Hi, we have a new job from a firm that rents alignment kits to optics labs. They need a motorized rotary stage for small angles, to trim lenses, fibres and sensors by ±8.5°. It joins their 40 mm class, so the table can't be wider than 40 mm, and it is exactly 35 mm from mounting face to table face. The table needs four M3 threads on a 32 mm circle, four on a 24 mm circle and a 6 mm H7 centre bore. It bolts to M3 threads on a 32 mm square centred under the table. Three bolts are enough, but they must go in with the stage assembled. Keep it within 135 x 75 mm and 550 g.

It carries 4 kg, centred, standing or hanging. Working torque is 0.5 N m, with short peaks of 1.5. They want about 35°/s, full steps no coarser than 0.02°, return to an angle within 0.01° from either side at working torque, and the table parallel to the base within 0.05 mm. Their cabinets have 24 V two-phase stepper drivers set to 1.3 A, and expect an origin and two limit signals through a 12-pin size 10 push-pull receptacle. Allow about 6 W at working torque. Rental customers will run it into its end stops and against jams at full current, and it has to survive that. They also want to turn it by hand with the power off. The repair bench must be able to swap the motor without touching the table's bearings.

We'd build 400 a year and I'd like to stay under €650 each, assembled and tested. We're a precision machine shop: there's no money for dies or moulds, and two fitters do all the assembly.

---

## What the small angle asks for

A bare stepper moves 1.8° a step. The brief allows 0.02°, so the drive needs at least 90 to 1, but over only 17° of travel. Return within 0.01° is the hard part: at a radius of 33 mm that is 5.8 µm.

The load cases are 0.5 N m working, 1.5 N m peak, 39 N of payload along the axis, and a jam with the motor at full current. The last one sizes the drive.

## Turning the table

| Option | At the brief's limits | Result |
|---|---|---|
| Motor directly on the table | 1.8° a step, 90 times too coarse | out |
| Worm and wheel, 15 mm radius | 0.01° leaves 2.6 µm of play in the mesh, and all wear falls on a few teeth | out |
| Screw of 1 mm lead on a 16.5 mm lever | 0.0174° a step, 30 N at working torque; the nut runs into the table's bearings | out |
| Screw of 2 mm lead on a 33 mm lever | 0.0174° a step, 15 N | chosen |

The nut pushes a roller on the lever, so travel is 33 × sin(angle): ±4.88 mm for ±8.5°. The ratio is 2π × 33 / 2 = 104 to 1 at mid travel. The controller must use the sine, because a linear law is 0.03° out at the ends.

## Fitting it into 35 mm

A 28 mm motor under the table and its 14.5 mm bearing stack would need 49 mm. The drive therefore lies beside the table, with its axis 33.5 mm away. The motor is 0.6 mm below the mounting plane and its label 0.5 mm, so the stage sits flat on any plate. A 35 mm motor would fill the whole height.

On the table axis the stack is table 6.5, hub 1.8, lever 2.5, spindle flange 5.2, bearings and spacer 14.5, nut 3.8. That makes 34.3 mm and leaves 0.7.

The bolt square puts the bolts 22.6 mm from the axis, and a 5.5 mm head reaches in to 19.9 mm. A 40 mm table would cover it, so the table is 39 mm.

## Thrust, and what a jam does

At 8.5° the lever's effective arm is 32.6 mm, so 1.5 N m needs 46 N. The spring described below, which pulls further out on the lever, adds up to 6 N. With 90% screw efficiency that is 52 × 2 / (2π × 0.9) = 18 N mm at the motor. The motor holds 78 N mm.

In a jam those 78 N mm become 220 N of thrust, or 7.3 N m at the table:

- **Roller (618/5):** 220 N plus the spring's 21 N is 241 N, against 280 N static.
- **Guide (size 5):** the roller sits 7.8 mm below the screw axis. With the spring's offset, pitch and yaw add up to about 2.1 N m, against 2.3.
- **Screw bearings (F684):** 220 N along the axis counts as 110 N static load, against 225. Pure thrust on so small a bearing should stay under a quarter of that rating, 56 N, so a stall calls for a stronger pair.
- **Coupling:** 0.078 N m, against 0.4.

Two clips on the screw stop the nut at ±5.6 mm, or 9.8°. They turn with the screw, so the stop force closes between nut and screw and stays out of the bearings.

## No play at the roller

A fork that grips the roller on both sides would make it scrub. The fork is 0.04 mm wider than the roller, and a tension spring between carrier and lever holds the roller on one prong. At its weakest the spring pulls 12.6 N at 43 mm: 0.54 N m, 8% above the working torque. Springs can vary by more, so they must be sorted by load or wound stronger. A larger load in that direction crosses to the other prong and loses 0.04 / 33 = 0.07°.

On 2.5 mm of line contact, 241 N gives about 0.8 GPa. Aluminium would dent, so the carrier is case-hardened steel with a ground fork.

## Table bearings

Two 6902 bearings share one bore. A spacer separates the outer rings, and a shim ground 0.005 mm thinner than the gauged gap separates the inner rings. The nut goes solid on the shim, so preload doesn't depend on a fitter's feel. It should be about 50 N, more than the 39 N of a hanging payload. The bearings' centres are only 7.5 mm apart, which makes off-centre loads the weak side.

## Pieces and processes

With 400 a year and no dies, nearly everything is cut from stock.

| Pieces | Material | Process and what it asks |
|---|---|---|
| Housing, support block, motor plate | aluminium 6061-T6 | milled, anodised; pocket corners of 3.25 mm for a 6 mm cutter |
| Connector bracket | aluminium 6061-T6 | milled, nickel-plated |
| Table, knob | aluminium 6061-T6 | turned, anodised |
| Spindle, retaining ring, nuts, standoffs, small pins | stainless 303 | turned; bearing seats ground |
| Carrier | 16MnCr5 | milled, hardened; guide seat, bore and fork ground afterwards |
| Lever | stainless 304 | laser-cut; pivot and roller holes reamed in one holding, faces ground |
| Spacer, shims, flag, connector cover | stainless 304 | laser-cut; shims ground, cover bent |
| Lid, board cover | aluminium 5052-H32 | laser-cut; board cover bent |
| Spring | spring steel | coiled from 0.8 mm wire |
| Sensor board | FR4 | etched and soldered |

The motor, ball screw, guide, bearings, coupling and receptacle are bought.

## Signals and wires

Three photo-interrupters watch a flag on the table, so no wire moves. The limits trip at 8.9°, between working travel and the stops. Slots in the board shift the origin and both limits together by about 1° each way, so that a fitter can centre them on the travel. An angle encoder would eat into the €650 and the cabinets can't read one, so the controller counts steps from the origin.

Four motor leads, one earth and five sensor wires use ten of the twelve pins.

## Building and repairing it

1. Screw the rail to the housing, against its milled edge.
2. Build carrier, screw, clips and support block on the bench and lower them in. Tighten the block last, so that it takes its place from the guide.
3. Pass the spindle, with lever and table, through the first bearing. Add spacer, shim, second bearing, ring and nut.
4. Hook the spring, grease, and slide the lid in under the table.
5. Fit board, motor plate, connector, motor and knob.

To swap the motor, unplug it, loosen the coupling's screw-side clamp between the standoffs, and take out three long screws and the earth screw. The drive pocket stays shut. The origin is then set again.

## Check against the brief

| Target | Verdict |
|---|---|
| ±8.5° | met once the board is centred; limits at 8.9°, stops at 9.8° |
| 40 mm class, 35 mm high, bolt and thread patterns | met as drawn; table 39 mm, height to be gauged |
| 135 x 75 mm | met; 121 x 67 |
| 550 g | estimated at 450 g, to be weighed |
| 4 kg, standing or hanging | to be tested; relies on the 50 N preload |
| 0.5 and 1.5 N m | to be tested at speed; motor torque at standstill is over 4 times the peak need |
| About 35°/s | 34.7°/s at 600 rpm, to be tested under load |
| Step of 0.02° | met; 0.0176° at the ends of travel |
| Return within 0.01° | to be tested; the roller stays seated up to 0.54 N m with a nominal spring |
| Parallel within 0.05 mm | to be tested on each stage |
| Stops and jams at full current | not met yet; at a steady stall roller and guide are within their ratings by only about a tenth, and the screw bearings are over their thrust limit. The shock of a sudden stop is to be worked out, then tested |
| Turning by hand | met; a knob on the motor's rear shaft, 1.8 N at its rim under peak load, plus detent torque |
| 24 V, about 6 W | 4.9 W in the windings, 0.6 in the sensors, 0.3 at the table: 5.8 W cold and before iron losses, to be tested. Each 10 K of warming in the windings adds 0.2 W; if the test shows clearly more than 6 W, the buyer must allow it or the motor needs a lower resistance |
| Cabinet signals and receptacle | receptacle met; signals not shown: the board still lacks the LEDs' resistor and an output stage, and the buyer must give input type and pin order |
| Motor swap | met; four screws and a clamp, table bearings untouched |
| €650 | not costed; parts and fitters' hours must be priced before release; served by cutting from stock, bought drive parts and no encoder |

Weak spots still open:

- There is no slip clutch. A hand putting 0.3 N m on the knob against a jammed table makes about 850 N of thrust, far above the roller's rating. The knob needs a clutch that slips by the motor's 0.078 N m.
- There is no brake. Without power, only the motor's detent torque through the gearing holds the table. If the buyer can't allow drift under load, a brake must be added.
- The connector stands in front of one board-cover screw, so a board change starts with taking off motor and connector.

design.py (build123d, millimetres) builds the pieces and their assembly, and ends with product, the parts list, where each made piece names the folder of its shop programs. Its other words: bodies: what moves as one, the first standing still; joins: how the copies of a body hold; joints: a tree, each at 0 in the pose drawn; stops: copies that meet at the end of a range; loops: pins that close a linkage; couples: gears, screws, belts and cables; springs: their two ends; cables: drawn only; order: each copy with the way it comes from, and how far; show: about six seconds of the product at work; stands: false if it is held, hung or bolted down; mounted: what a wall, door or bench holds; along: threaded on before the wire is fixed; in_place: wound, tied or threaded where it sits; carries: the load of its use; yearly: how many are made in a year; spec: the ratings, loads, sizes and flows of such a product; aside: pushed off its place meanwhile; drives: what moves each axis; tools: tool points with their payload; unit: two parts of one bought reducer or screw. Part 1 of 2:

FILE: design.py
"""Motorized rotary stage, +-8.5 degrees: a stepper and a ball screw push a roller on the table's lever (sine drive).

The stage lies on its table: the table's face is z = 0, the mounting face is on top, the motor points to -x.
"""
import math

from build123d import *


# ---- Motion
HEIGHT = 35                                # table face to mounting face
SWING = 8.5                                # working travel to each side
SINE_ARM = 33                              # table axis to roller, which lies under the screw: 0.0174 degrees a full step
LEAD = 2                                   # ball screw 6 x 2
STOP_TRAVEL = 5.6                          # nut to each hard stop, 9.8 degrees at the table
SCREW_Y, SCREW_Z = -33.5, 20.4             # axis of motor and ball screw; motor, label and lug stay 0.5 behind the mounting face

# ---- Metric threads and general sizes
PITCH = {2: 0.4, 2.5: 0.45, 3: 0.5}
CLEARANCE = {2: 2.2, 2.5: 2.7, 2.6: 2.9, 3: 3.4}
COUNTERBORE = {2.5: 4.8, 3: 5.8}
SUNK_HEAD = 3                              # thin countersunk M2 screws
FLUTES, FLUTE_R, FLUTE_DEPTH = 18, 1, 0.04                                               # knurl on a cap screw's head
DRILL_POINT = 140
EDGE, SMALL_EDGE, LEAD_IN = 0.4, 0.2, 0.3
PRESS, BEARING_PRESS, SLIP = 0.02, 0.005, 0.02     # on the diameter

# ---- Spindle bearings, a back-to-back pair of 6902
BEARING_BORE, BEARING_D, BEARING_W, BEARING_INNER = 15, 28, 7, 19.2
BEARING_Z = 16                             # the housing's shoulder
SPACER_T, RACE_BORE = 0.5, 25.5            # between the outer rings
PRELOAD, SHIM_PLAY = 0.005, 0.2            # each shim is ground this much thinner than the gap gauged between its inner rings
SPINDLE_SHIM_D = 18.5                      # the nut goes solid on it at 4 N m and leaves about 50 N on the balls
RING_Z = BEARING_Z + 2 * BEARING_W + SPACER_T
RING_T, RING_PITCH, FINE_PITCH = 3.8, 1, 0.75
RING_D, RING_BORE, RING_NOSE_D, RING_HOLES_R, RING_TURN = 30, 23, 28.7, 13.25, -25       # M30 x 1
NUT_D, NUT_NOSE, NUT_NOSE_D, NUT_HOLES_R, NUT_TURN = 22.5, 0.3, 19, 9.25, 34             # M15 x 0.75
SPANNER_D, SPANNER_DEPTH = 1.5, 1.5

# ---- Housing: its origin is on the table axis, in the face that looks at the table
HOUSING_T, HOUSING_HALF, DRIVE_W, DRIVE_X = 27, 19.5, 28, -25
HOUSING_Z = HEIGHT - HOUSING_T
DRIVE_NEAR, DRIVE_FAR = SCREW_Y + DRIVE_W / 2, SCREW_Y - DRIVE_W / 2
STEP_R, CORNER, BASE_EDGE = 1, 0.5, 0.6
BOLT_SQUARE, BOLT_D, BOLT_SINK = 32, 3.5, 6.5                                            # for three M3 x 25 bolts, supplied loose
BOLTS = [(BOLT_SQUARE / 2 * i, BOLT_SQUARE / 2 * j) for i, j in ((1, 1), (-1, 1), (1, -1))]
RING_THREAD_L, RING_RELIEF_W, RING_RELIEF_D = 4, 2, 30.2                                 # full thread down to a relief
POCKET_R, POCKET_DEPTH, CHANNEL_DEPTH = 3.25, 22.6, 23.6                                 # the step between the depths is the rail's datum edge
POCKET_LEFT, POCKET_RIGHT, POCKET_NEAR, POCKET_FAR, POCKET_BEVEL = -18.3, 17.6, -16.2, -45.7, 9.3
CHANNEL_RIGHT, CHANNEL_END_W, CHANNEL_END_Y = 12.85, 6.8, (-29, -14)                     # its ends are widened for the corners of rail and block
BAY_HALF, BAY_NEAR, BAY_DEPTH = 11, -2, 3.5                                              # room for the lever
FLAG_BAY_X, FLAG_BAY_HALF, FLAG_BAY_DEPTH = (-18.3, -5), 8.5, 1.2                        # room for the flag's screws
SPRING_BAY_RIGHT, SPRING_BAY_Y, SPRING_BAY_DEPTH = 18.5, (-46.3, -28), 6.5               # room for the spring and the lever's finger
SLOT_W = 11                                # the ball screw drops in here
STUD_DX, STUD_DY = 9, 7.5                  # standoffs and block screw, from the screw axis
POST_Y, POST_Z, POST_TAP = 11.5, 17.75, 6

# ---- Lid
LID_T, LID_INSET, LID_X, LID_NEAR, LID_NOTCH, LID_TAP = 1, 0.2, -23.2, -11, 3, 3.6
LID_SCREWS = [(17.1, -21.3), (-21, -21.7), (-21, -45.3)]

# ---- Table, spindle, lever
TABLE_D, TABLE_T, HUB_D, HUB_T = 39, 6.5, 20, 1.8
PILOT_D, PILOT_L = 6, 5.5
WORK_HOLES, WORK_TAP = [(16, 45), (12, 0)], 4.5                                          # four blind M3 on each radius, from this angle
TABLE_SCREW_R, TABLE_SINK, TABLE_TAP = 6.5, 3.8, 3.7
DOWEL_D, DOWEL_L, DOWEL_IN, DOWEL_TURN, DOWEL_ROOM = 2.5, 8, 3, 45, 3.2
LEVER_T, LEVER_W, LEVER_TAIL_W, LEVER_FILLET = 2.5, 10, 6, 2
FINGER_W, FINGER_R = 3.6, 1.5                                                            # carries the spring's anchor
LEVER_Z = TABLE_T + HUB_T
SPINDLE_Z = LEVER_Z + LEVER_T
SPINDLE_FLANGE_D, RELIEF_W, RELIEF_D, UNDERCUT_W, UNDERCUT = 19, 1.5, 13.9, 1, 0.2
ROLLER_BORE, ROLLER_D, ROLLER_W, ROLLER_INNER = 5, 11, 3, 6.9                            # bearing 618/5, open
COLLAR_D, COLLAR_T = 6.4, 0.3              # of the roller's pin
ROLLER_Z = SPINDLE_Z + COLLAR_T

# ---- Anti-backlash spring, between lever and carrier on the open side of the pocket
# 2.9 N/mm: 13 N at -8.5 degrees and 21 N at +8.5 hold the roller on the pusher face up to 0.54 and 0.86 N m.
SPRING_WIRE, SPRING_D, SPRING_COILS, SPRING_STRETCH, SPRING_TENSION = 0.8, 5.6, 13, 3.9, 5.5     # wound with this initial tension, in N
ANCHOR_X, ANCHOR_D, ANCHOR_L, ANCHOR_FOOT_D, ANCHOR_IN = -10.2, 3.2, 5.2, 2, 2.5
ANCHOR_NECK_D, ANCHOR_NECK_W, ANCHOR_NECK_AT = 1.4, 1, 3.3
LEVER_ANCHOR_X, LEVER_ANCHOR_L, LEVER_NECK_AT = 9.3, 2.1, 0.8
SPRING_Y, SPRING_Z = -42.2, SPINDLE_Z + LEVER_NECK_AT
SPRING_ENDS = (ANCHOR_X - (ANCHOR_NECK_D + SPRING_WIRE) / 2, LEVER_ANCHOR_X + (ANCHOR_NECK_D + SPRING_WIRE) / 2)
SPRING_L = SPRING_ENDS[1] - SPRING_ENDS[0]

# ---- Linear guide MGN5H; its rail screws end in the mounting face
RAIL_X, RAIL_Y, RAIL_PITCH = -0.6, -23, 15
RAIL_W, RAIL_H, RAIL_ENDS, RAIL_SINK = 5, 3.6, (-18, 12.5), 0.8
GUIDE_H, GUIDE_W, GUIDE_L, GUIDE_GAP, GUIDE_X, GUIDE_HOLES, GUIDE_TAP = 6, 12, 19, 1.5, -2.7, 7, 2.3
GUIDE_M, GUIDE_PITCH, GUIDE_ASIDE = 2.6, 0.45, 6                                         # pushed this far, the block bares the first rail screw
RAIL_Z = HOUSING_Z + CHANNEL_DEPTH
RAIL_SCREWS = [(RAIL_X + i * RAIL_PITCH / 2, RAIL_Y) for i in (-1, 1)]

# ---- Ball screw 0602 with a threaded nut
BALL_SCREW_D, BALL_SCREW_END, JOURNAL_D, JOURNAL_L, LOCK_PITCH, LOCK_THREAD_L, TAIL_D, TAIL_L = 6, 17.3, 4, 8, 0.5, 5.3, 3, 5.7
BALL_NUT_D, BALL_NUT_L, BALL_NUT_AF, BALL_NUT_FLAT, NOSE_D, NOSE_PITCH, NOSE_L = 12, 22, 10, 2, 10, 1, 5.5      # M10 x 1
CLIP_BORE, CLIP_D, CLIP_T, CLIP_MOUTH, CLIP_GROOVE = 4, 9, 0.7, 3.4, 0.75                # DIN 6799, the hard stops

# ---- Carrier: its origin is on the screw axis over the roller; z runs toward the knob, x away from the table, y up
CARRIER_ENDS, CARRIER_OUT, CARRIER_SIDE, CARRIER_STEP, CARRIER_TOP = (-8, 12), 10.5, -7.5, 3.6, 7.5
CARRIER_SEAT, CARRIER_DATUM = RAIL_Z - GUIDE_H - SCREW_Z, SCREW_Y - RAIL_Y + GUIDE_W / 2  # the guide block's face and side
CARRIER_WAIST, FORK_TIP = SPRING_Z + ANCHOR_NECK_AT - SCREW_Z, ROLLER_Z - SCREW_Z
FORK_ROOT, FORK_R, FORK_LEAD, FORK_GAP = -4.5, 0.5, 0.5, ROLLER_D + 0.04                 # the second prong catches what the spring can't hold
PUSHER, CATCHER = ROLLER_D / 2, ROLLER_D / 2 - FORK_GAP
WAIST_R = 3                                                                              # follows the spring's coils
FOOT_T, FOOT_END, FOOT_BEVEL = 2.2, -15.5, 4.5                                           # the bevel clears the pocket's corner at the far stop
FOOT_HOLES = [(SCREW_Y - RAIL_Y, -GUIDE_X + i * GUIDE_HOLES / 2) for i in (-1, 1)]
NUT_SEAT = CARRIER_ENDS[1] - NOSE_L
CLIPS_X = [BALL_NUT_L - CARRIER_ENDS[1] + STOP_TRAVEL + CLIP_T, -CARRIER_ENDS[1] - STOP_TRAVEL]     # the face of each that looks away from the motor

# ---- Support block, standoffs, motor plate: z runs along the screw toward the knob, x away from the table, y up
BLOCK_T, BLOCK_TOP, BLOCK_BOTTOM, BLOCK_SINK, BLOCK_CORNER = 6.5, 14, -11.5, 3.2, 0.9
KEY_W, KEY_T, KEY_TOP = SLOT_W - 0.1, 1.8, -6
KEY_BOTTOM = HOUSING_Z - SCREW_Z
SUPPORT_D, SUPPORT_W, SUPPORT_INNER, SUPPORT_FLANGE_D, SUPPORT_FLANGE_T = 9, 4, 5.6, 10.3, 1     # bearing F684ZZ
SCREW_GAP = BLOCK_T - 2 * (SUPPORT_W - SUPPORT_FLANGE_T)
SCREW_SHIM_D = 5.8                         # the lock nut goes solid on it at 0.8 N m and leaves about 20 N on the balls
LOCK_D, LOCK_AF, LOCK_T, LOCK_NOSE, LOCK_TURN = 10, 8, 4.7, 0.5, 0                       # M4 x 0.5
STANDOFFS = [(-STUD_DX, STUD_DY), (STUD_DX, STUD_DY), (STUD_DX, -STUD_DY)]
BLOCK_SCREW = (-STUD_DX, -STUD_DY)
STANDOFF_D, STANDOFF_GAP, TOMMY_D, TOMMY_AT, TOMMY_TURNS = 6, 16, 3, 5, (160, 125, 35)
STANDOFF_SEAT, STUD_L, STUD_THREAD_L, STANDOFF_TAP = 1, 12, 7, 5
PLATE_T, PLATE_HALF, PLATE_LEDGE = 8, 14, 6
PLATE_BORE, PLATE_SINK, PLATE_TAP = 14.5, 4.7, 5.2
BOSS_T, BOSS_Y, BOSS_GAP, BOSS_TAP = 3.5, (-8.5, 3.5), 0.3, 4.7                          # carries the connector bracket
BRACKET_SCREWS = [(-17.2, 0.5), (-17.2, -5.5)]
COUPLING_D, COUPLING_L, COUPLING_X, COUPLING_HUB, COUPLING_SLIT = 13, 15, -37.5, 4.7, 0.4
BLOCK_X = DRIVE_X - BLOCK_T
PLATE_X = BLOCK_X - STANDOFF_GAP
MOTOR_X = PLATE_X - PLATE_T

# ---- Motor, NEMA 11, and knob
MOTOR_W, MOTOR_L, MOTOR_CORNER, MOTOR_HOLES, MOTOR_PILOT_D, MOTOR_PILOT_T = 28, 32.5, 1.3, 23, 22, 2
FRONT_CAP, STACK_L, MOTOR_SEAT, SEAM, TAB_W, FRONT_TAB, REAR_TAB = 7, 18.3, 30.5, 0.2, 11.5, 4.5, 5.7
CAP_LINE, COVER_STEP, BEARING_CUP_D = 1.7, 0.5, 15
SHAFT_D, SHAFT_FRONT, SHAFT_REAR, SHAFT_FLAT = 5, 9.5, 9, 0.5
LAMINATION_LINES = 18
ROTOR_D = 16
POD_EDGE = 0.6
POD_W, POD_H, POD_L, MOTOR_PLUG_L, MOTOR_PLUG_H, MOTOR_PLUG_IN = 15, 5.2, 7.5, 3.3, 4.5, 3.5
POD_MOUTH_W, POD_MOUTH_H = 13.2, 3.5       # JST PH, six ways
LABEL_W, LABEL_L, LABEL_AT, LABEL_T = 19, 11.3, 15.7, 0.1
LUG_T, LUG_REACH, LUG_L, LUG_D = 0.5, 4.3, 11, 3
KNOB_D, KNOB_T, KNOB_HUB_D, KNOB_HUB_L, KNOB_GAP, KNOB_SCREW_AT, KNOB_TURN = 20, 6, 12, 6.5, 0.8, 3.2, 130
KNURL_TEETH, KNURL_DEPTH, KNOB_SPOT_D = 60, 0.3, 3.3
MOTOR_SCREWS = [(i * MOTOR_HOLES / 2, j * MOTOR_HOLES / 2) for i, j in ((-1, 1), (1, 1), (1, -1), (-1, -1))]
TIE_SCREW, *MOUNT_SCREWS = MOTOR_SCREWS    # the motor's own screw, which takes the earth lug, and three M2 that pass through it into the plate
THROUGH_D = 2.4

# ---- Connector box: its origin is on the receptacle's axis, in the bracket's back
SOCKET_Y = -5
SOCKET_X = MOTOR_X - BOSS_T
PANEL_D, PANEL_FLAT = 11, 4.5              # panel hole of a size 10 push-pull receptacle
BRACKET_T, BRACKET_HALF, BRACKET_EDGE, BRACKET_BEVEL, EAR_END, EAR_TOP = 2, 8, 7, 2, 13.7, 3
TAB_IN, TAB_L, TAB_T, TAB_R, TAB_RECESS, BRACKET_R = 4.2, 5.5, 2.2, 1.5, 2, 1.6
BOX_T, BOX_L, BOX_H, BOX_SIDE, BOX_DEPTH, BOX_END = 0.6, 16, 18.5, 9, 16, 10
BOX_SCREW_Y, BOX_SCREW_AT = 6, 3.2
SHELL_D, SHELL_L, SHELL_WALL, SOCKET_FLANGE_D, SOCKET_FLANGE_T, SOCKET_BACK, CUP_L, PIN_D = 11.8, 7, 0.6, 14.5, 1, 3.5, 2.5, 0.7
PANEL_NUT_AF, PANEL_NUT_T = 12.6, 2
SOCKET_PINS = [(3.1, 140 + 40 * k) for k in range(9)] + [(1.1, 120 * k) for k in range(3)]

# ---- Sensor board, cover and flag
POST_AF, POST_L, POST_STUD, POST_THREAD = 4.5, 6, 5, 4.5
BOARD_W, BOARD_H, BOARD_T, BOARD_Z, BOARD_HOLE = 30, 17.5, 1.6, 12.25, 2.7
BOARD_PLAY = 0.8                           # slots that set origin and limits by a degree each way
BOARD_X = -HOUSING_HALF - POST_L
BUSH_D, BUSH_L = 5, 2.5
COVER_W, COVER_H, COVER_T, COVER_LIP = 31, 20, 0.8, 8
COVER_X = BOARD_X - BOARD_T - BUSH_L
FLAG_T, FLAG_R, FLAG_ANGLE, FLAG_ROOT, FLAG_FOOT_W, FLAG_FOOT_END = 0.5, 23.6, 11.5, 13, 11, 18    # the limits trip at 8.9 degrees
FLAG_SCREW_R, FLAG_SCREW_Y, FLAG_TAP, ORIGIN_SLIT, ORIGIN_SLIT_L = 15.5, 2.8, 4.1, 0.6, 2.2
SENSOR_PITCH, SENSOR_W, SENSOR_L, SENSOR_H, SENSOR_SLOT, SENSOR_FLOOR, SENSOR_BEAM = 8, 4.2, 5, 5.2, 2, 1.5, 4   # EE-SX1103
SENSOR_Z = TABLE_T + FLAG_T / 2
HEADER_W, HEADER_L, HEADER_H, HEADER_Z, PLUG_OUT = 7, 4.2, 2.9, 16.5, 1.8                  # JST SH, five ways
SLEEVE_D, TIE_W, TIE_T, TIE_SKEW = 2.4, 1.8, 0.7, 25
POWER_WIRE_D, SENSOR_WIRE_D, GUARD_D = 1.1, 0.6, 4.2
TIED_AT = (-19.4, 25.8)                    # y and z of the harness beside the upper standoff


BOTTOM = (Align.CENTER, Align.CENTER, Align.MIN)
TOP = (Align.CENTER, Align.CENTER, Align.MAX)


def polar(r, degrees):
    return r * math.cos(math.radians(degrees)), r * math.sin(math.radians(degrees))


def tap_drill(m):
    return round(m - PITCH[m], 2)


def core_depth(m, depth):
    """The core hole goes on under the tap."""
    return round(depth + 1.5 * PITCH[m] + 0.05, 2)


def point_length(d):
    return d / 2 / math.tan(math.radians(DRILL_POINT / 2))


class Outline(BaseSketchObject):
    """A polygon from corners (x, y) or (x, y, radius)."""

    def __init__(self, corners, mode=Mode.ADD):
        face = Face(Wire.make_polygon([c[:2] for c in corners]))
        for x, y, r in (c for c in corners if len(c) > 2):
            face = face.fillet_2d(r, [face.vertices().sort_by_distance((x, y, 0))[0]])
        super().__init__(face if face.normal_at().Z > 0 else -face, mode=mode)


class Turned(BasePartObject):
    """A profile of (radius, z) revolved about z."""

    def __init__(self, profile, mode=Mode.ADD):
        super().__init__(Solid.revolve(Face(Wire.make_polygon([(r, 0, z) for r, z in profile])), 360, Axis.Z), mode=mode)


class DrilledHole(Turned):
    """A blind hole that ends in the drill's point, with a chamfered mouth."""

    def __init__(self, d, depth):
        super().__init__([(0, 0), (d / 2 + SMALL_EDGE, 0), (d / 2, -SMALL_EDGE), (d / 2, -depth), (0, -depth - point_length(d))], Mode.SUBTRACT)


class TappedHole(Turned):
    """A blind metric thread over its core hole."""

    def __init__(self, m, depth):
        core, floor = tap_drill(m), core_depth(m, depth)
        super().__init__([(0, 0), (m / 2, 0), (m / 2, -depth), (core / 2, -depth), (core / 2, -floor), (0, -floor - point_length(core))], Mode.SUBTRACT)


def rectangle(x0, x1, y0, y1, *radius):
    return [(x0, y0, *radius), (x1, y0, *radius), (x1, y1, *radius), (x0, y1, *radius)]


def clipped(x0, x1, y0, y1, c):
    """A rectangle with chamfered corners."""
    return [(x0 + c, y0), (x1 - c, y0), (x1, y0 + c), (x1, y1 - c), (x1 - c, y1), (x0 + c, y1), (x0, y1 - c), (x0, y0 + c)]


def from_below(points, z=0):
    """Places for holes that go up from the level z."""
    return Locations(*[Location((x, y, z), (180, 0, 0)) for x, y in points])


def toward_knob(x, y=SCREW_Y, z=SCREW_Z):
    """The frame of the pieces along the screw: z toward the knob, y up."""
    return Plane(origin=(x, y, z), x_dir=(0, -1, 0), z_dir=(-1, 0, 0)).location


# ================================================================ housing and table

HOUSING_OUTLINE = [
    (DRIVE_X + CORNER, DRIVE_FAR), (HOUSING_HALF - CORNER, DRIVE_FAR), (HOUSING_HALF, DRIVE_FAR + CORNER),
    (HOUSING_HALF, HOUSING_HALF - CORNER), (HOUSING_HALF - CORNER, HOUSING_HALF),
    (-HOUSING_HALF + CORNER, HOUSING_HALF), (-HOUSING_HALF, HOUSING_HALF - CORNER), (-HOUSING_HALF, DRIVE_NEAR, STEP_R),
    (DRIVE_X + CORNER, DRIVE_NEAR), (DRIVE_X, DRIVE_NEAR - CORNER), (DRIVE_X, DRIVE_FAR + CORNER)]
POCKET = [(x, y, POCKET_R) for x, y in (
    (POCKET_LEFT, POCKET_FAR), (POCKET_RIGHT, POCKET_FAR), (POCKET_RIGHT, POCKET_NEAR - POCKET_BEVEL),
    (POCKET_RIGHT - POCKET_BEVEL, POCKET_NEAR), (POCKET_LEFT, POCKET_NEAR))]
CHANNEL = rectangle(POCKET_LEFT, CHANNEL_RIGHT, RAIL_Y - RAIL_W / 2, POCKET_NEAR, POCKET_R)
CHANNEL_ENDS = [rectangle(x, x + CHANNEL_END_W, *CHANNEL_END_Y, POCKET_R) for x in (POCKET_LEFT, CHANNEL_RIGHT - CHANNEL_END_W)]
LEVER_BAY = rectangle(-BAY_HALF, BAY_HALF, RAIL_Y, BAY_NEAR, POCKET_R)
FLAG_BAY = rectangle(*FLAG_BAY_X, -FLAG_BAY_HALF, FLAG_BAY_HALF, POCKET_R)
SPRING_BAY = rectangle(POCKET_LEFT, SPRING_BAY_RIGHT, *SPRING_BAY_Y, POCKET_R)
STUDS = [*STANDOFFS, BLOCK_SCREW]
SEAT_MOUTH = HOUSING_T - RING_THREAD_L - RING_RELIEF_W


def make_housing():
    shoulder = BEARING_Z - HOUSING_Z
    with BuildPart() as housing:
        with BuildSketch():
            Outline(HOUSING_OUTLINE)
        extrude(amount=HOUSING_T)
        chamfer(housing.edges().group_by(Axis.Z)[0], EDGE)
        chamfer(housing.edges().group_by(Axis.Z)[-1], BASE_EDGE)
        # bearing seat 28 H7 under the retaining ring's thread
        Turned([(0, 0), (RACE_BORE / 2, 0), (RACE_BORE / 2, shoulder), (BEARING_D / 2, shoulder),
                (BEARING_D / 2, SEAT_MOUTH - LEAD_IN), (BEARING_D / 2 + LEAD_IN, SEAT_MOUTH), (RING_RELIEF_D / 2, SEAT_MOUTH),
                (RING_RELIEF_D / 2, HOUSING_T - RING_THREAD_L), (RING_D / 2, HOUSING_T - RING_THREAD_L),
                (RING_D / 2, HOUSING_T - SMALL_EDGE), (RING_D / 2 + SMALL_EDGE, HOUSING_T), (0, HOUSING_T)], Mode.SUBTRACT)
        for corners, depth in ((POCKET, POCKET_DEPTH), *[(part, CHANNEL_DEPTH) for part in (CHANNEL, *CHANNEL_ENDS)],
                               (LEVER_BAY, BAY_DEPTH), (FLAG_BAY, FLAG_BAY_DEPTH), (SPRING_BAY, SPRING_BAY_DEPTH)):
            with BuildSketch():
                Outline(corners)
            extrude(amount=depth, mode=Mode.SUBTRACT)
        with from_below(BOLTS):
            CounterBoreHole(BOLT_D / 2, COUNTERBORE[3] / 2, BOLT_SINK)
        with from_below(RAIL_SCREWS, CHANNEL_DEPTH):
            Hole(1, HOUSING_T - CHANNEL_DEPTH)                      # M2
        with from_below(LID_SCREWS):
            TappedHole(2, LID_TAP)
        drive_face = Plane(toward_knob(DRIVE_X, z=SCREW_Z - HOUSING_Z))
        with BuildSketch(drive_face):
            with Locations((0, -SCREW_Z / 2)):
                SlotCenterToCenter(SCREW_Z, SLOT_W, rotation=90)
        extrude(amount=DRIVE_X - POCKET_LEFT, dir=(-1, 0, 0), mode=Mode.SUBTRACT)
        with Locations(drive_face), Locations(*STUDS):
            Hole(1.5, POCKET_LEFT - DRIVE_X + POCKET_R)             # M3
        with Locations(*[toward_knob(-HOUSING_HALF, y, POST_Z - HOUSING_Z) for y in (-POST_Y, POST_Y)]):
            TappedHole(2.5, POST_TAP)
    return housing.part


LID_OUTLINE = [
    (LID_X, DRIVE_FAR + LID_INSET, 1), (HOUSING_HALF - LID_INSET, DRIVE_FAR + LID_INSET, 1),
    (HOUSING_HALF - LID_INSET, -BOLT_SQUARE / 2 - LID_NOTCH, 0.5), (BOLT_SQUARE / 2 - LID_NOTCH, -BOLT_SQUARE / 2 - LID_NOTCH, 3),
    (BOLT_SQUARE / 2 - LID_NOTCH, LID_NEAR, 1), (-HOUSING_HALF + LID_INSET, LID_NEAR, 1),
    (-HOUSING_HALF + LID_INSET, DRIVE_NEAR - LID_INSET, STEP_R), (LID_X, DRIVE_NEAR - LID_INSET, 1)]


def make_lid():
    with BuildPart() as lid:
        with BuildSketch():
            Outline(LID_OUTLINE)
        extrude(amount=LID_T)
        with from_below(LID_SCREWS):
            CounterSinkHole(CLEARANCE[2] / 2, SUNK_HEAD / 2, counter_sink_angle=90)
    return lid.part


TABLE_SCREWS = [polar(TABLE_SCREW_R, 90 * k) for k in range(4)]
TABLE_WORK_HOLES = [polar(r, first + 90 * k) for r, first in WORK_HOLES for k in range(4)]
DOWEL_AT = polar(TABLE_SCREW_R, DOWEL_TURN)
FLAG_SCREWS = [(-FLAG_SCREW_R, i * FLAG_SCREW_Y) for i in (-1, 1)]
TABLE_PROFILE = [
    (PILOT_D / 2 + LEAD_IN, 0), (TABLE_D / 2 - EDGE, 0), (TABLE_D / 2, EDGE), (TABLE_D / 2, TABLE_T - EDGE), (TABLE_D / 2 - EDGE, TABLE_T),
    (HUB_D / 2, TABLE_T), (HUB_D / 2, LEVER_Z - LEAD_IN), (HUB_D / 2 - LEAD_IN, LEVER_Z),
    (PILOT_D / 2 + LEAD_IN, LEVER_Z), (PILOT_D / 2, LEVER_Z - LEAD_IN), (PILOT_D / 2, LEAD_IN)]


def make_table():
    with BuildPart() as table:
        Turned(TABLE_PROFILE)                                       # the 6 H7 bore also centres the work
        with from_below(TABLE_SCREWS):
            CounterBoreHole(CLEARANCE[2.5] / 2, COUNTERBORE[2.5] / 2, TABLE_SINK)
        with from_below(TABLE_WORK_HOLES):
            TappedHole(3, WORK_TAP)
        with Locations(*[(x, y, TABLE_T) for x, y in FLAG_SCREWS]):
            TappedHole(2, FLAG_TAP)
        with Locations((*DOWEL_AT, LEVER_Z)):
            DrilledHole(DOWEL_D + SLIP, DOWEL_ROOM + 0.5)
    return table.part


SPINDLE_SHOULDER, SPINDLE_L = BEARING_Z - SPINDLE_Z, RING_Z + RING_T - SPINDLE_Z
SPINDLE_RELIEF = SPINDLE_L - RING_T - RELIEF_W + 0.3                # the thread runs out under the bearing
SPINDLE_PILOT_D = PILOT_D - SLIP


def make_spindle():
    seat, flange, pilot = BEARING_BORE / 2, SPINDLE_FLANGE_D / 2, SPINDLE_PILOT_D / 2
    with BuildPart() as spindle:
        Turned([(0, -PILOT_L), (pilot - LEAD_IN, -PILOT_L), (pilot, LEAD_IN - PILOT_L),
                (pilot, -UNDERCUT_W), (pilot - UNDERCUT, -UNDERCUT_W), (pilot - UNDERCUT, 0),
                (flange - LEAD_IN, 0), (flange, LEAD_IN), (flange, SPINDLE_SHOULDER - SMALL_EDGE), (flange - SMALL_EDGE, SPINDLE_SHOULDER),
                (seat - UNDERCUT, SPINDLE_SHOULDER), (seat - UNDERCUT, SPINDLE_SHOULDER + UNDERCUT_W), (seat, SPINDLE_SHOULDER + UNDERCUT_W),
                (seat, SPINDLE_RELIEF), (RELIEF_D / 2, SPINDLE_RELIEF), (RELIEF_D / 2, SPINDLE_RELIEF + RELIEF_W),
                (seat, SPINDLE_RELIEF + RELIEF_W), (seat, SPINDLE_L - EDGE), (seat - EDGE, SPINDLE_L), (0, SPINDLE_L)])
        with from_below(TABLE_SCREWS):
            TappedHole(2.5, TABLE_TAP)
        with from_below([DOWEL_AT]):
            DrilledHole(DOWEL_D - PRESS, DOWEL_IN + 0.5)
    return spindle.part


SPACER_D = BEARING_D - 0.1


def make_bearing_spacer():
    with BuildPart() as spacer:
        with BuildSketch():
            Circle(SPACER_D / 2)
            Circle(RACE_BORE / 2, mode=Mode.SUBTRACT)
        extrude(amount=SPACER_T)
    return spacer.part


def make_spindle_shim():
    with BuildPart() as shim:
        Turned(rectangle((BEARING_BORE + SHIM_PLAY) / 2, SPINDLE_SHIM_D / 2, 0, SPACER_T - PRELOAD))
    return shim.part


def make_retaining_ring():
    outside, bore, nose = RING_D / 2, RING_BORE / 2, RING_NOSE_D / 2
    with BuildPart() as ring:
        Turned([(bore, 0), (nose, 0), (outside, outside - nose), (outside, RING_T - SMALL_EDGE), (outside - SMALL_EDGE, RING_T),
                (bore + SMALL_EDGE, RING_T), (bore, RING_T - SMALL_EDGE)])
        with Locations((0, 0, RING_T)), PolarLocations(RING_HOLES_R, 2):
            DrilledHole(SPANNER_D, SPANNER_DEPTH)
    return ring.part


def make_spindle_nut():
    outside, bore = NUT_D / 2, BEARING_BORE / 2
    with BuildPart() as nut:
        Turned([(bore, 0), (NUT_NOSE_D / 2, 0), (NUT_NOSE_D / 2, NUT_NOSE), (outside, NUT_NOSE), (outside, RING_T - SMALL_EDGE),
                (outside - SMALL_EDGE, RING_T), (bore, RING_T)])
        with Locations((0, 0, RING_T)), PolarLocations(NUT_HOLES_R, 2):
            DrilledHole(SPANNER_D, SPANNER_DEPTH)
    return nut.part


ROLLER_AT, LEVER_TIP = (0, -SINE_ARM), -SINE_ARM - LEVER_W / 2
LEVER_ANCHOR = (LEVER_ANCHOR_X, SPRING_Y)
FINGER_X, FINGER_END = (LEVER_ANCHOR_X - FINGER_W / 2, LEVER_ANCHOR_X + FINGER_W / 2), SPRING_Y - FINGER_W / 2
LEVER_ARM = [
    (-LEVER_W / 2, 0), (-LEVER_W / 2, LEVER_TIP, LEVER_W / 2), (FINGER_X[0], LEVER_TIP, CORNER), (FINGER_X[0], FINGER_END, FINGER_R), (FINGER_X[1], FINGER_END, FINGER_R),
    (FINGER_X[1], LEVER_TIP + LEVER_TAIL_W, 1.5), (LEVER_W / 2, LEVER_TIP + LEVER_TAIL_W, LEVER_FILLET), (LEVER_W / 2, 0)]
LEVER_BORES = {"pilot bore": ((0, 0), PILOT_D), "dowel": (DOWEL_AT, DOWEL_D + SLIP), "roller pin": (ROLLER_AT, ROLLER_BORE - PRESS)}


def lever_outline():
    with BuildSketch() as outline:
        Circle(HUB_D / 2)
        Outline(LEVER_ARM)
        fillet([v for v in outline.vertices() if abs(math.hypot(v.X, v.Y) - HUB_D / 2) < 0.01 and v.Y < -1], LEVER_FILLET)
    return outline.sketch


def make_lever():
    with BuildPart() as lever:
        extrude(lever_outline(), amount=LEVER_T)
        with Locations(*TABLE_SCREWS):
            Hole(CLEARANCE[2.5] / 2)
        for place, d in LEVER_BORES.values():
            with Locations((*place, LEVER_T)):
                CounterSinkHole(d / 2, d / 2 + LEAD_IN, counter_sink_angle=90)
        with Locations((*LEVER_ANCHOR, LEVER_T)):
            CounterSinkHole(ANCHOR_FOOT_D / 2, ANCHOR_FOOT_D / 2 + SMALL_EDGE, counter_sink_angle=90)
    return lever.part


PIN_SEAT_D, PIN_TOP = ROLLER_BORE + BEARING_PRESS, COLLAR_T + ROLLER_W


def make_roller_pin():
    """The collar stops it in the lever, and the roller's inner ring on it."""
    foot, seat, collar = ROLLER_BORE / 2, PIN_SEAT_D / 2, COLLAR_D / 2
    with BuildPart() as pin:
        Turned([(0, -LEVER_T), (foot - LEAD_IN, -LEVER_T), (foot, LEAD_IN - LEVER_T), (foot, 0), (collar, 0), (collar, COLLAR_T),
                (seat, COLLAR_T), (seat, PIN_TOP - LEAD_IN), (seat - LEAD_IN, PIN_TOP), (0, PIN_TOP)])
    return pin.part


def anchor_pin(neck_at, length):
    """The foot is knurled, and pressed in up to the shoulder at z = 0."""
    r, foot, neck = ANCHOR_D / 2, (ANCHOR_FOOT_D + PRESS) / 2, ANCHOR_NECK_D / 2
    low, high = neck_at - ANCHOR_NECK_W / 2, neck_at + ANCHOR_NECK_W / 2
    with BuildPart() as anchor:
        Turned([(0, -ANCHOR_IN), (foot - LEAD_IN, -ANCHOR_IN), (foot, LEAD_IN - ANCHOR_IN), (foot, 0), (r, 0),
                (r, low), (neck, low), (neck, high), (r, high), (r, length), (0, length)])
    return anchor.part


def make_spring_anchor():
    return anchor_pin(ANCHOR_NECK_AT, ANCHOR_L)


def make_lever_anchor():
    return anchor_pin(LEVER_NECK_AT, LEVER_ANCHOR_L)


def make_spring():
    # a tension spring with two half loops in one plane, drawn as its envelope
    with BuildPart() as spring:
        with BuildSketch():
            Circle(SPRING_D / 2)
            Circle(SPRING_D / 2 - SPRING_WIRE, mode=Mode.SUBTRACT)
        extrude(amount=SPRING_L)
    return spring.part


# ================================================================ drive

CARRIER_SECTION = [
    (CARRIER_SIDE, FORK_TIP), (CARRIER_STEP, FORK_TIP), (CARRIER_STEP, CARRIER_WAIST, WAIST_R), (CARRIER_OUT, CARRIER_WAIST), (CARRIER_OUT, CARRIER_TOP),
    (CARRIER_DATUM + LEAD_IN, CARRIER_TOP), (CARRIER_DATUM, CARRIER_TOP - LEAD_IN), (CARRIER_DATUM, CARRIER_SEAT),
    (FOOT_END, CARRIER_SEAT), (FOOT_END, CARRIER_SEAT - FOOT_T), (CARRIER_SIDE, CARRIER_SEAT - FOOT_T, FORK_R)]
CARRIER_PLAN = [
    (FOOT_END, CARRIER_ENDS[0] + FOOT_BEVEL), (FOOT_END + FOOT_BEVEL, CARRIER_ENDS[0]), (CARRIER_OUT, CARRIER_ENDS[0]),
    (CARRIER_OUT, CARRIER_ENDS[1] - CORNER), (CARRIER_OUT - CORNER, CARRIER_ENDS[1]), (FOOT_END, CARRIER_ENDS[1])]
CARRIER_BORE, CARRIER_ANCHOR = BALL_NUT_D + SLIP, (SCREW_Y - SPRING_Y, CARRIER_WAIST, -ANCHOR_X)


def make_carrier():
    start, end = CARRIER_ENDS
    with BuildPart() as carrier:
        with BuildSketch(Plane.XY.offset(start)):                   # a shoulder squares it to the guide block
            Outline(CARRIER_SECTION)
        extrude(amount=end - start)
        with BuildSketch(Plane.XZ):
            Outline(CARRIER_PLAN)
        extrude(amount=CARRIER_TOP - FORK_TIP, both=True, mode=Mode.INTERSECT)
        Turned([(0, start), (CARRIER_BORE / 2 + LEAD_IN, start), (CARRIER_BORE / 2, start + LEAD_IN), (CARRIER_BORE / 2, NUT_SEAT),
                (NOSE_D / 2, NUT_SEAT), (NOSE_D / 2, end), (0, end)], Mode.SUBTRACT)
        with BuildSketch(Plane.YZ.offset(CARRIER_SIDE)):            # the roller's slot, with a lead-in on each prong
            Outline([(FORK_TIP, CATCHER - FORK_LEAD), (FORK_TIP + FORK_LEAD, CATCHER), (FORK_ROOT, CATCHER, FORK_R), (FORK_ROOT, PUSHER, FORK_R),
                     (FORK_TIP + FORK_LEAD, PUSHER), (FORK_TIP, PUSHER + FORK_LEAD)])
        extrude(amount=CARRIER_OUT - CARRIER_SIDE, dir=(1, 0, 0), mode=Mode.SUBTRACT)
        with Locations(*[Location((x, CARRIER_SEAT, z), (-90, 0, 0)) for x, z in FOOT_HOLES]):
            Hole(CLEARANCE[GUIDE_M] / 2, FOOT_T)
        with Locations(Location(CARRIER_ANCHOR, (90, 0, 0))):
            DrilledHole(ANCHOR_FOOT_D, ANCHOR_IN + 0.5)
    return carrier.part


BLOCK_OUTLINE = clipped(-DRIVE_W / 2, DRIVE_W / 2, BLOCK_BOTTOM, BLOCK_TOP, BLOCK_CORNER)
BLOCK_BORE = SUPPORT_D - BEARING_PRESS
BLOCK_KEY = clipped(-KEY_W / 2, KEY_W / 2, KEY_BOTTOM, KEY_TOP, CORNER)


def make_support_block():
    with BuildPart() as block:
        with BuildSketch():
            Outline(BLOCK_OUTLINE)
        extrude(amount=BLOCK_T)
        chamfer(block.edges().group_by(Axis.Z)[-1], EDGE)
        with BuildSketch():                                         # the key locates the block in the housing's slot and shuts it
            Outline(BLOCK_KEY)
        extrude(amount=-KEY_T)
        seat = BLOCK_BORE / 2
        Turned([(0, 0), (seat + SMALL_EDGE, 0), (seat, SMALL_EDGE), (seat, BLOCK_T - SMALL_EDGE), (seat + SMALL_EDGE, BLOCK_T), (0, BLOCK_T)], Mode.SUBTRACT)
        with Locations((0, 0, BLOCK_T)):
            with Locations(*STANDOFFS):
                Hole(CLEARANCE[3] / 2)
            with Locations(BLOCK_SCREW):
                CounterBoreHole(CLEARANCE[3] / 2, COUNTERBORE[3] / 2, BLOCK_SINK)
    return block.part


def make_screw_shim():
    with BuildPart() as shim:
        Turned(rectangle((JOURNAL_D + SHIM_PLAY) / 2, SCREW_SHIM_D / 2, 0, SCREW_GAP - PRELOAD))
    return shim.part


LOCK_SCREW_AT = (LOCK_T + LOCK_NOSE) / 2


def make_lock_nut():
    outside, nose, bore = LOCK_D / 2, SUPPORT_INNER / 2, JOURNAL_D / 2
    with BuildPart() as nut:
        Turned([(bore, 0), (nose, 0), (nose, LOCK_NOSE), (outside - SMALL_EDGE, LOCK_NOSE), (outside, LOCK_NOSE + SMALL_EDGE),
                (outside, LOCK_T), (bore, LOCK_T)])
        Box(LOCK_AF, LOCK_AF, 2 * LOCK_T, mode=Mode.INTERSECT)
        with Locations(Location((0, LOCK_AF / 2, LOCK_SCREW_AT), (-90, 0, 0))):
            Hole(1.25, LOCK_AF / 2)                                 # M2.5
    return nut.part


STANDOFF_L = STANDOFF_GAP + STANDOFF_SEAT


def make_standoff():
    r, stud = STANDOFF_D / 2, 1.5                                   # M3 stud
    with BuildPart() as standoff:
        Turned([(0, -STUD_L), (stud - EDGE, -STUD_L), (stud, EDGE - STUD_L), (stud, 0), (r - SMALL_EDGE, 0), (r, SMALL_EDGE),
                (r, STANDOFF_L - LEAD_IN), (r - LEAD_IN, STANDOFF_L), (0, STANDOFF_L)])
        with Locations((0, 0, STANDOFF_L)):
            TappedHole(2.5, STANDOFF_TAP)
        with Locations(Location((0, 0, TOMMY_AT), (0, 90, 0))):     # for a tommy bar
            Hole(TOMMY_D / 2)
    return standoff.part


PLATE_EDGE = -DRIVE_W / 2 - PLATE_LEDGE
PLATE_OUTLINE = clipped(PLATE_EDGE, DRIVE_W / 2, -PLATE_HALF, PLATE_HALF, SMALL_EDGE)
PLATE_BOSS = rectangle(PLATE_EDGE, -MOTOR_W / 2 - BOSS_GAP, *BOSS_Y)
PLATE_RECESS, PLATE_SEAT_D, PLATE_PILOT_D = MOTOR_PILOT_T + 0.2, STANDOFF_D + 0.1, MOTOR_PILOT_D + 0.04


def make_motor_plate():
    with BuildPart() as plate:
        with BuildSketch():
            Outline(PLATE_OUTLINE)
        extrude(amount=PLATE_T)
        chamfer(plate.edges().group_by(Axis.Z)[0], SMALL_EDGE)
        with BuildSketch(Plane.XY.offset(PLATE_T)):
            Outline(PLATE_BOSS)
        extrude(amount=BOSS_T)
        with Locations((0, 0, PLATE_T)):
            CounterBoreHole(PLATE_BORE / 2, PLATE_PILOT_D / 2, PLATE_RECESS)     # NEMA 11 pilot
            with Locations(*STANDOFFS):
                CounterBoreHole(CLEARANCE[2.5] / 2, COUNTERBORE[2.5] / 2, PLATE_SINK)
            with Locations(*MOUNT_SCREWS):
                TappedHole(2, PLATE_TAP)
        with from_below(STANDOFFS):
            Hole(PLATE_SEAT_D / 2, STANDOFF_SEAT)
        with Locations((0, 0, PLATE_T + BOSS_T)), Locations(*BRACKET_SCREWS):
            TappedHole(2, BOSS_TAP)
    return plate.part


KNOB_L, KNOB_BORE = KNOB_HUB_L + KNOB_T, SHAFT_D + SLIP


def make_knob():
    bore, hub, rim = KNOB_BORE / 2, KNOB_HUB_D / 2, KNOB_D / 2
    with BuildPart() as knob:
        Turned([(bore + LEAD_IN, 0), (hub - LEAD_IN, 0), (hub, LEAD_IN), (hub, KNOB_HUB_L), (rim - LEAD_IN, KNOB_HUB_L), (rim, KNOB_HUB_L + LEAD_IN),
                (rim, KNOB_L - LEAD_IN), (rim - LEAD_IN, KNOB_L), (bore + SMALL_EDGE, KNOB_L), (bore, KNOB_L - SMALL_EDGE), (bore, LEAD_IN)])
        with BuildSketch(Plane.XY.offset(KNOB_HUB_L)):              # straight knurl
            with PolarLocations(rim, KNURL_TEETH):
                Rectangle(KNURL_DEPTH * math.sqrt(2), KNURL_DEPTH * math.sqrt(2), rotation=45)
        extrude(amount=KNOB_T, mode=Mode.SUBTRACT)
        with Locations(Location((hub, 0, KNOB_SCREW_AT), (0, 90, 0))):
            CounterSinkHole(1.25, KNOB_SPOT_D / 2, hub, counter_sink_angle=90)       # M2.5
    return knob.part


# ================================================================ connector box, covers and board

def bent_strip(corners, t):
    """The section of a sheet bent at an inside radius of t, from the corners of its middle line."""
    with BuildSketch(mode=Mode.PRIVATE) as section:
        with BuildLine():
            FilletPolyline(*corners, radius=1.5 * t)
        trace(line_width=t)
    return section.sketch


TAB_FACE = BOX_SIDE - BOX_T                 # the tabs lie against the cover
EAR_HOLES = [(x + SOCKET_Y - SCREW_Y, y) for x, y in BRACKET_SCREWS]
BRACKET_OUTLINE = [(-TAB_FACE, -BRACKET_HALF), (EAR_END, -BRACKET_HALF, 1), (EAR_END, EAR_TOP, 1), (BRACKET_EDGE, EAR_TOP, BRACKET_R),
                   (BRACKET_EDGE, BRACKET_HALF - BRACKET_BEVEL), (BRACKET_EDGE - BRACKET_BEVEL, BRACKET_HALF), (-TAB_FACE, BRACKET_HALF),
                   (-TAB_FACE, TAB_IN), (TAB_RECESS - TAB_FACE, TAB_IN, BRACKET_R), (TAB_RECESS - TAB_FACE, -TAB_IN, BRACKET_R), (-TAB_FACE, -TAB_IN)]
BRACKET_TABS = [rectangle(-TAB_FACE, TAB_T - TAB_FACE, i * TAB_IN, i * BRACKET_HALF) for i in (-1, 1)]


def make_connector_bracket():
    with BuildPart() as bracket:
        with BuildSketch():
            Outline(BRACKET_OUTLINE)
            add(panel_hole(), mode=Mode.SUBTRACT)
            with Locations(*EAR_HOLES):
                Circle(CLEARANCE[2] / 2, mode=Mode.SUBTRACT)
        extrude(amount=BRACKET_T)
        with BuildSketch():
            for tab in BRACKET_TABS:
                Outline(tab)
        extrude(amount=BRACKET_T - TAB_L)
        fillet(bracket.edges().filter_by(Axis.Y).group_by(Axis.X)[0].group_by(Axis.Z)[-1], TAB_R)
        with Locations(*[Location((-TAB_FACE, i * BOX_SCREW_Y, BRACKET_T - BOX_SCREW_AT), (0, -90, 0)) for i in (-1, 1)]):
            Hole(1, TAB_T + 0.2)                                    # M2
    return bracket.part


def panel_hole(play=0.2):
    with BuildSketch(mode=Mode.PRIVATE) as hole:
        Circle((PANEL_D + play) / 2)
        split(bisect_by=Plane.YZ.offset(-PANEL_FLAT - play / 2))
        if play:
            fillet(hole.vertices().group_by(Axis.X)[0], BRACKET_R)
    return hole.sketch


BOX_GAP = 0.2                               # between the end flap and the bends of the walls


def make_connector_cover():
    """Its origin is in the outside of its back, at the front edge; the walls stand up along z."""
    wall, end = BOX_H / 2 - BOX_T / 2, BOX_L - BOX_T / 2
    with BuildPart() as cover:
        with BuildSketch(Plane.YZ):
            add(bent_strip([(-wall, BOX_DEPTH), (-wall, BOX_T / 2), (wall, BOX_T / 2), (wall, BOX_DEPTH)], BOX_T))
        extrude(amount=BOX_L - 2 * BOX_T)
        with BuildSketch(Plane.XZ):
            add(bent_strip([(BOX_L / 2, BOX_T / 2), (end, BOX_T / 2), (end, BOX_END)], BOX_T))
        extrude(amount=BOX_H / 2 - 2 * BOX_T - BOX_GAP, both=True)
        with from_below([(BOX_SCREW_AT, i * BOX_SCREW_Y) for i in (-1, 1)]):
            CounterSinkHole(CLEARANCE[2] / 2, SUNK_HEAD / 2, BOX_T, counter_sink_angle=90)
    return cover.part


BOARD_HOLES = [(i * POST_Y, POST_Z - BOARD_Z) for i in (-1, 1)]


def make_board_cover():
    lip = -COVER_H / 2 + COVER_T / 2
    with BuildPart() as cover:
        with BuildSketch(Plane.YZ):
            add(bent_strip([(COVER_H / 2, COVER_T / 2), (lip, COVER_T / 2), (lip, COVER_T - COVER_LIP)], COVER_T))
        extrude(amount=COVER_W / 2, both=True)
        with Locations(*BOARD_HOLES):
            Hole(CLEARANCE[2.5] / 2, 2 * COVER_T)
    return cover.part


def flag_outline():
    """The flag points to -x. Its edges trip the limits, its slit marks the origin."""
    tip, neck = polar(FLAG_R, 180 - FLAG_ANGLE), polar(FLAG_FOOT_END / math.cos(math.radians(FLAG_ANGLE)), 180 - FLAG_ANGLE)
    with BuildSketch() as outline:
        with BuildLine():
            Polyline(tip, neck, (neck[0], FLAG_FOOT_W / 2), (-FLAG_ROOT, FLAG_FOOT_W / 2), (-FLAG_ROOT, -FLAG_FOOT_W / 2),
                     (neck[0], -FLAG_FOOT_W / 2), (neck[0], -neck[1]), (tip[0], -tip[1]))
            ThreePointArc((tip[0], -tip[1]), (-FLAG_R, 0), tip)
        make_face()
        fillet([v for v in outline.vertices() if abs(v.Y) > FLAG_FOOT_W / 2 - 0.01], 1)
        with Locations(*FLAG_SCREWS):
            Circle(CLEARANCE[2] / 2, mode=Mode.SUBTRACT)
        with Locations((BOARD_X + SENSOR_BEAM, 0)):
            SlotOverall(ORIGIN_SLIT_L, ORIGIN_SLIT, mode=Mode.SUBTRACT)
    return outline.sketch


def make_flag():
    with BuildPart() as flag:
        extrude(flag_outline(), amount=FLAG_T, dir=(0, 0, 1))
    return flag.part


def make_sensor_board():
    with BuildPart() as board:
        with BuildSketch():
            Rectangle(BOARD_W, BOARD_H)
            with Locations(*BOARD_HOLES):
                SlotCenterToCenter(BOARD_PLAY, BOARD_HOLE, mode=Mode.SUBTRACT)
        extrude(amount=BOARD_T)
    return board.part

# ================================================================ bought units

def make_motor():
    """The front face is z = 0. End caps with inset coil formers hold the laminated stator."""
    half, stack_end = MOTOR_W / 2, FRONT_CAP + STACK_L
    with BuildPart() as motor:
        with BuildSketch():
            Outline(clipped(-half, half, -half, half, MOTOR_CORNER))
        extrude(amount=stack_end + REAR_TAB)
        chamfer(motor.edges().group_by(Axis.Z)[0], EDGE)
        with BuildSketch(Plane.XY.offset(stack_end + REAR_TAB)):    # the rear cap's end is set back, with a round edge
            Rectangle(MOTOR_W - 2 * COVER_STEP, MOTOR_W - 2 * COVER_STEP)
        extrude(amount=MOTOR_L - stack_end - REAR_TAB)
        fillet(motor.edges().group_by(Axis.Z)[-1], POD_EDGE)
        Turned(rectangle(BEARING_CUP_D / 2, BEARING_CUP_D / 2 + LEAD_IN, MOTOR_L - SEAM, MOTOR_L), Mode.SUBTRACT)       # seam round the rear bearing
        Cylinder(MOTOR_PILOT_D / 2, MOTOR_PILOT_T, align=TOP)
        for z in (CAP_LINE, FRONT_CAP - SEAM, stack_end):           # parting line of the front cap, seams between caps and stator
            with BuildSketch(Plane.XY.offset(z)):
                Rectangle(MOTOR_W, MOTOR_W)
                Outline(clipped(SEAM - half, half - SEAM, SEAM - half, half - SEAM, MOTOR_CORNER), mode=Mode.SUBTRACT)
            extrude(amount=SEAM, mode=Mode.SUBTRACT)
        with BuildSketch(*[Plane.XY.offset(FRONT_CAP + STACK_L * k / LAMINATION_LINES) for k in range(1, LAMINATION_LINES)]):
            Rectangle(MOTOR_W, MOTOR_W)
            Outline(clipped(0.05 - half, half - 0.05, 0.05 - half, half - 0.05, MOTOR_CORNER), mode=Mode.SUBTRACT)
        extrude(amount=SEAM / 2, mode=Mode.SUBTRACT)
        for turn in range(0, 360, 90):                              # seams round the coil formers
            with BuildSketch(Plane(Rot(0, 0, turn) * Plane.XZ.offset(half).location)):
                for start, length in ((FRONT_CAP - FRONT_TAB, FRONT_TAB), (stack_end, REAR_TAB)):
                    with Locations((0, start + length / 2)):
                        Rectangle(TAB_W, length)
                        Rectangle(TAB_W - 2 * SEAM, length - 2 * SEAM, mode=Mode.SUBTRACT)
            extrude(amount=-SEAM, mode=Mode.SUBTRACT)
        with BuildSketch(Plane.XY.offset(MOTOR_SEAT)):              # seats of the through screws
            with GridLocations(MOTOR_W, MOTOR_W, 2, 2):
                RectangleRounded(10.6, 10.6, 2.8)
        extrude(amount=MOTOR_L - MOTOR_SEAT, mode=Mode.SUBTRACT)
        with Locations(*MOUNT_SCREWS):
            Hole(THROUGH_D / 2)
        with Locations((*TIE_SCREW, MOTOR_SEAT)):                   # M2.5 in the front cap
            CounterBoreHole(1.25, CLEARANCE[2.5] / 2, MOTOR_SEAT - FRONT_CAP)
        with BuildSketch(Plane.XY.offset(MOTOR_L - EDGE - POD_L)):  # the pod takes the plug
            Outline([(SEAM - half, -POD_W / 2), (SEAM - half, POD_W / 2), (-half - POD_H, POD_W / 2, POD_EDGE), (-half - POD_H, -POD_W / 2, POD_EDGE)])
        extrude(amount=POD_L)
        chamfer(motor.faces().filter_by(Plane.XY).sort_by_distance((-half - POD_H / 2, 0, MOTOR_L))[0].edges().group_by(Axis.X)[0], EDGE)
        with Locations((-half - POD_H / 2, 0, MOTOR_L - EDGE - POD_L)):
            Box(POD_MOUTH_H, POD_MOUTH_W, MOTOR_PLUG_IN, align=BOTTOM, mode=Mode.SUBTRACT)
        Hole(SHAFT_D / 2 + 0.05)
        with Locations((0, 0, FRONT_CAP - 0.5)):
            Cylinder(ROTOR_D / 2 + 0.1, STACK_L + 1, align=BOTTOM, mode=Mode.SUBTRACT)
    return motor.part


def make_motor_rotor():
    with BuildPart() as rotor:
        r, end = SHAFT_D / 2, MOTOR_L + SHAFT_REAR
        Turned([(0, -SHAFT_FRONT), (r - LEAD_IN, -SHAFT_FRONT), (r, LEAD_IN - SHAFT_FRONT), (r, FRONT_CAP), (ROTOR_D / 2, FRONT_CAP),
                (ROTOR_D / 2, FRONT_CAP + STACK_L), (r, FRONT_CAP + STACK_L), (r, end - LEAD_IN), (r - LEAD_IN, end), (0, end)])
        with Locations((r, 0, MOTOR_L + 1.5)):                      # flat for the knob's set screw
            Box(2 * SHAFT_FLAT, SHAFT_D, SHAFT_REAR, align=BOTTOM, mode=Mode.SUBTRACT)
    return rotor.part


def make_motor_plug():
    """JST PH, six ways; z = 0 is the mouth of the pod."""
    with BuildPart() as plug:
        Box(POD_MOUTH_H + PRESS, POD_MOUTH_W + PRESS, MOTOR_PLUG_IN, align=BOTTOM)
        Box(MOTOR_PLUG_H, POD_W - 1.2, MOTOR_PLUG_L, align=TOP)
        with Locations((0, 0, -MOTOR_PLUG_L), (0, 0, -1)):          # a rib at each edge
            Box(MOTOR_PLUG_H, POD_W, 1, align=BOTTOM)
    return plug.part


def make_motor_label():
    with BuildPart() as label:
        with BuildSketch():
            RectangleRounded(LABEL_L, LABEL_W, 1.5)
        extrude(amount=LABEL_T)
    return label.part


def make_earth_lug():
    """Ring terminal M2.5, bent along the motor's side."""
    with BuildPart() as lug:
        with BuildSketch():
            Circle(2.6)
            Outline(rectangle(-LUG_REACH, 0, -1, 1))
            Circle(CLEARANCE[2.5] / 2, mode=Mode.SUBTRACT)
        extrude(amount=LUG_T)
        with Locations((-LUG_REACH, 0, LUG_T)):
            Cylinder(1, LUG_L - 1, align=TOP)
    return lug.part


def make_lug_sleeve():
    with BuildPart() as sleeve:
        Turned([(1, 0), (LUG_D / 2 - 0.2, 0), (LUG_D / 2, -2), (LUG_D / 2, 2 - LUG_L), (LUG_D / 2 - 0.3, -LUG_L), (1, -LUG_L)])
    return sleeve.part


def make_coupling():
    """Slit coupling, 3 to 5, with a clamp screw in each hub."""
    r = COUPLING_D / 2
    with BuildPart() as coupling:
        Turned([(TAIL_D / 2, 0), (r - SMALL_EDGE, 0), (r, SMALL_EDGE), (r, COUPLING_L - SMALL_EDGE), (r - SMALL_EDGE, COUPLING_L), (SHAFT_D / 2, COUPLING_L),
                (SHAFT_D / 2, COUPLING_L - COUPLING_HUB), (SHAFT_D / 2 + 0.3, COUPLING_L - COUPLING_HUB), (SHAFT_D / 2 + 0.3, COUPLING_HUB), (TAIL_D / 2, COUPLING_HUB)])
        step = (COUPLING_L - 2 * COUPLING_HUB - COUPLING_SLIT) / 3
        for k in range(4):                                          # flexure slits
            with Locations(Location((0, 0, COUPLING_HUB + k * step), (0, 0, 90 * k))), GridLocations(0, r + 2, 1, 2):
                Box(COUPLING_D, r, COUPLING_SLIT, align=BOTTOM, mode=Mode.SUBTRACT)
        for z in (COUPLING_HUB / 2, COUPLING_L - COUPLING_HUB / 2):
            with Locations((0, -r / 2, z)):
                Box(COUPLING_SLIT, r, COUPLING_HUB, mode=Mode.SUBTRACT)
            with Locations(Location((1.8, -4.3, z), (0, 90, 0))):   # M1.6 clamp screw in its counterbore
                Cylinder(1.7, r, align=BOTTOM, mode=Mode.SUBTRACT)
                Cylinder(1.5, 1.6, align=BOTTOM)
                Cylinder(0.8, 3, align=TOP)
    return coupling.part


SHOULDER_X = DRIVE_X + SUPPORT_FLANGE_T


def make_ball_screw():
    """The shoulder is z = 0."""
    # the ball track is drawn plain
    track, journal, tail = BALL_SCREW_D / 2, JOURNAL_D / 2, TAIL_D / 2
    far, thread_end = SHOULDER_X - BALL_SCREW_END, JOURNAL_L + LOCK_THREAD_L
    with BuildPart() as screw:
        Turned([(0, far), (track - CORNER, far), (track, far + CORNER), (track, -1), (SUPPORT_INNER / 2, -0.8), (SUPPORT_INNER / 2, 0), (journal, 0),
                (journal, thread_end - LEAD_IN), (journal - LEAD_IN, thread_end), (tail, thread_end),
                (tail, thread_end + TAIL_L - LEAD_IN), (tail - LEAD_IN, thread_end + TAIL_L), (0, thread_end + TAIL_L)])
        for x in (CLIPS_X[0] + CLIP_GROOVE - CLIP_T, CLIPS_X[1]):
            Turned(rectangle(CLIP_BORE / 2, track, SHOULDER_X - x, SHOULDER_X - x + CLIP_GROOVE), Mode.SUBTRACT)
    return screw.part


def make_ball_nut():
    """Its shoulder is z = 0."""
    r, nose, bore, back = BALL_NUT_D / 2, NOSE_D / 2, BALL_SCREW_D / 2 + 0.03, NOSE_L - BALL_NUT_L
    with BuildPart() as nut:
        Turned([(bore, back), (r, back), (r, -LEAD_IN), (r - LEAD_IN, 0), (nose, 0), (nose, NOSE_L - EDGE), (nose - EDGE, NOSE_L), (bore, NOSE_L)])
        with Locations((0, 0, back)), GridLocations(BALL_NUT_AF + BALL_NUT_D, 0, 2, 1):      # spanner flats
            Box(BALL_NUT_D, BALL_NUT_D, BALL_NUT_FLAT, align=BOTTOM, mode=Mode.SUBTRACT)
    return nut.part
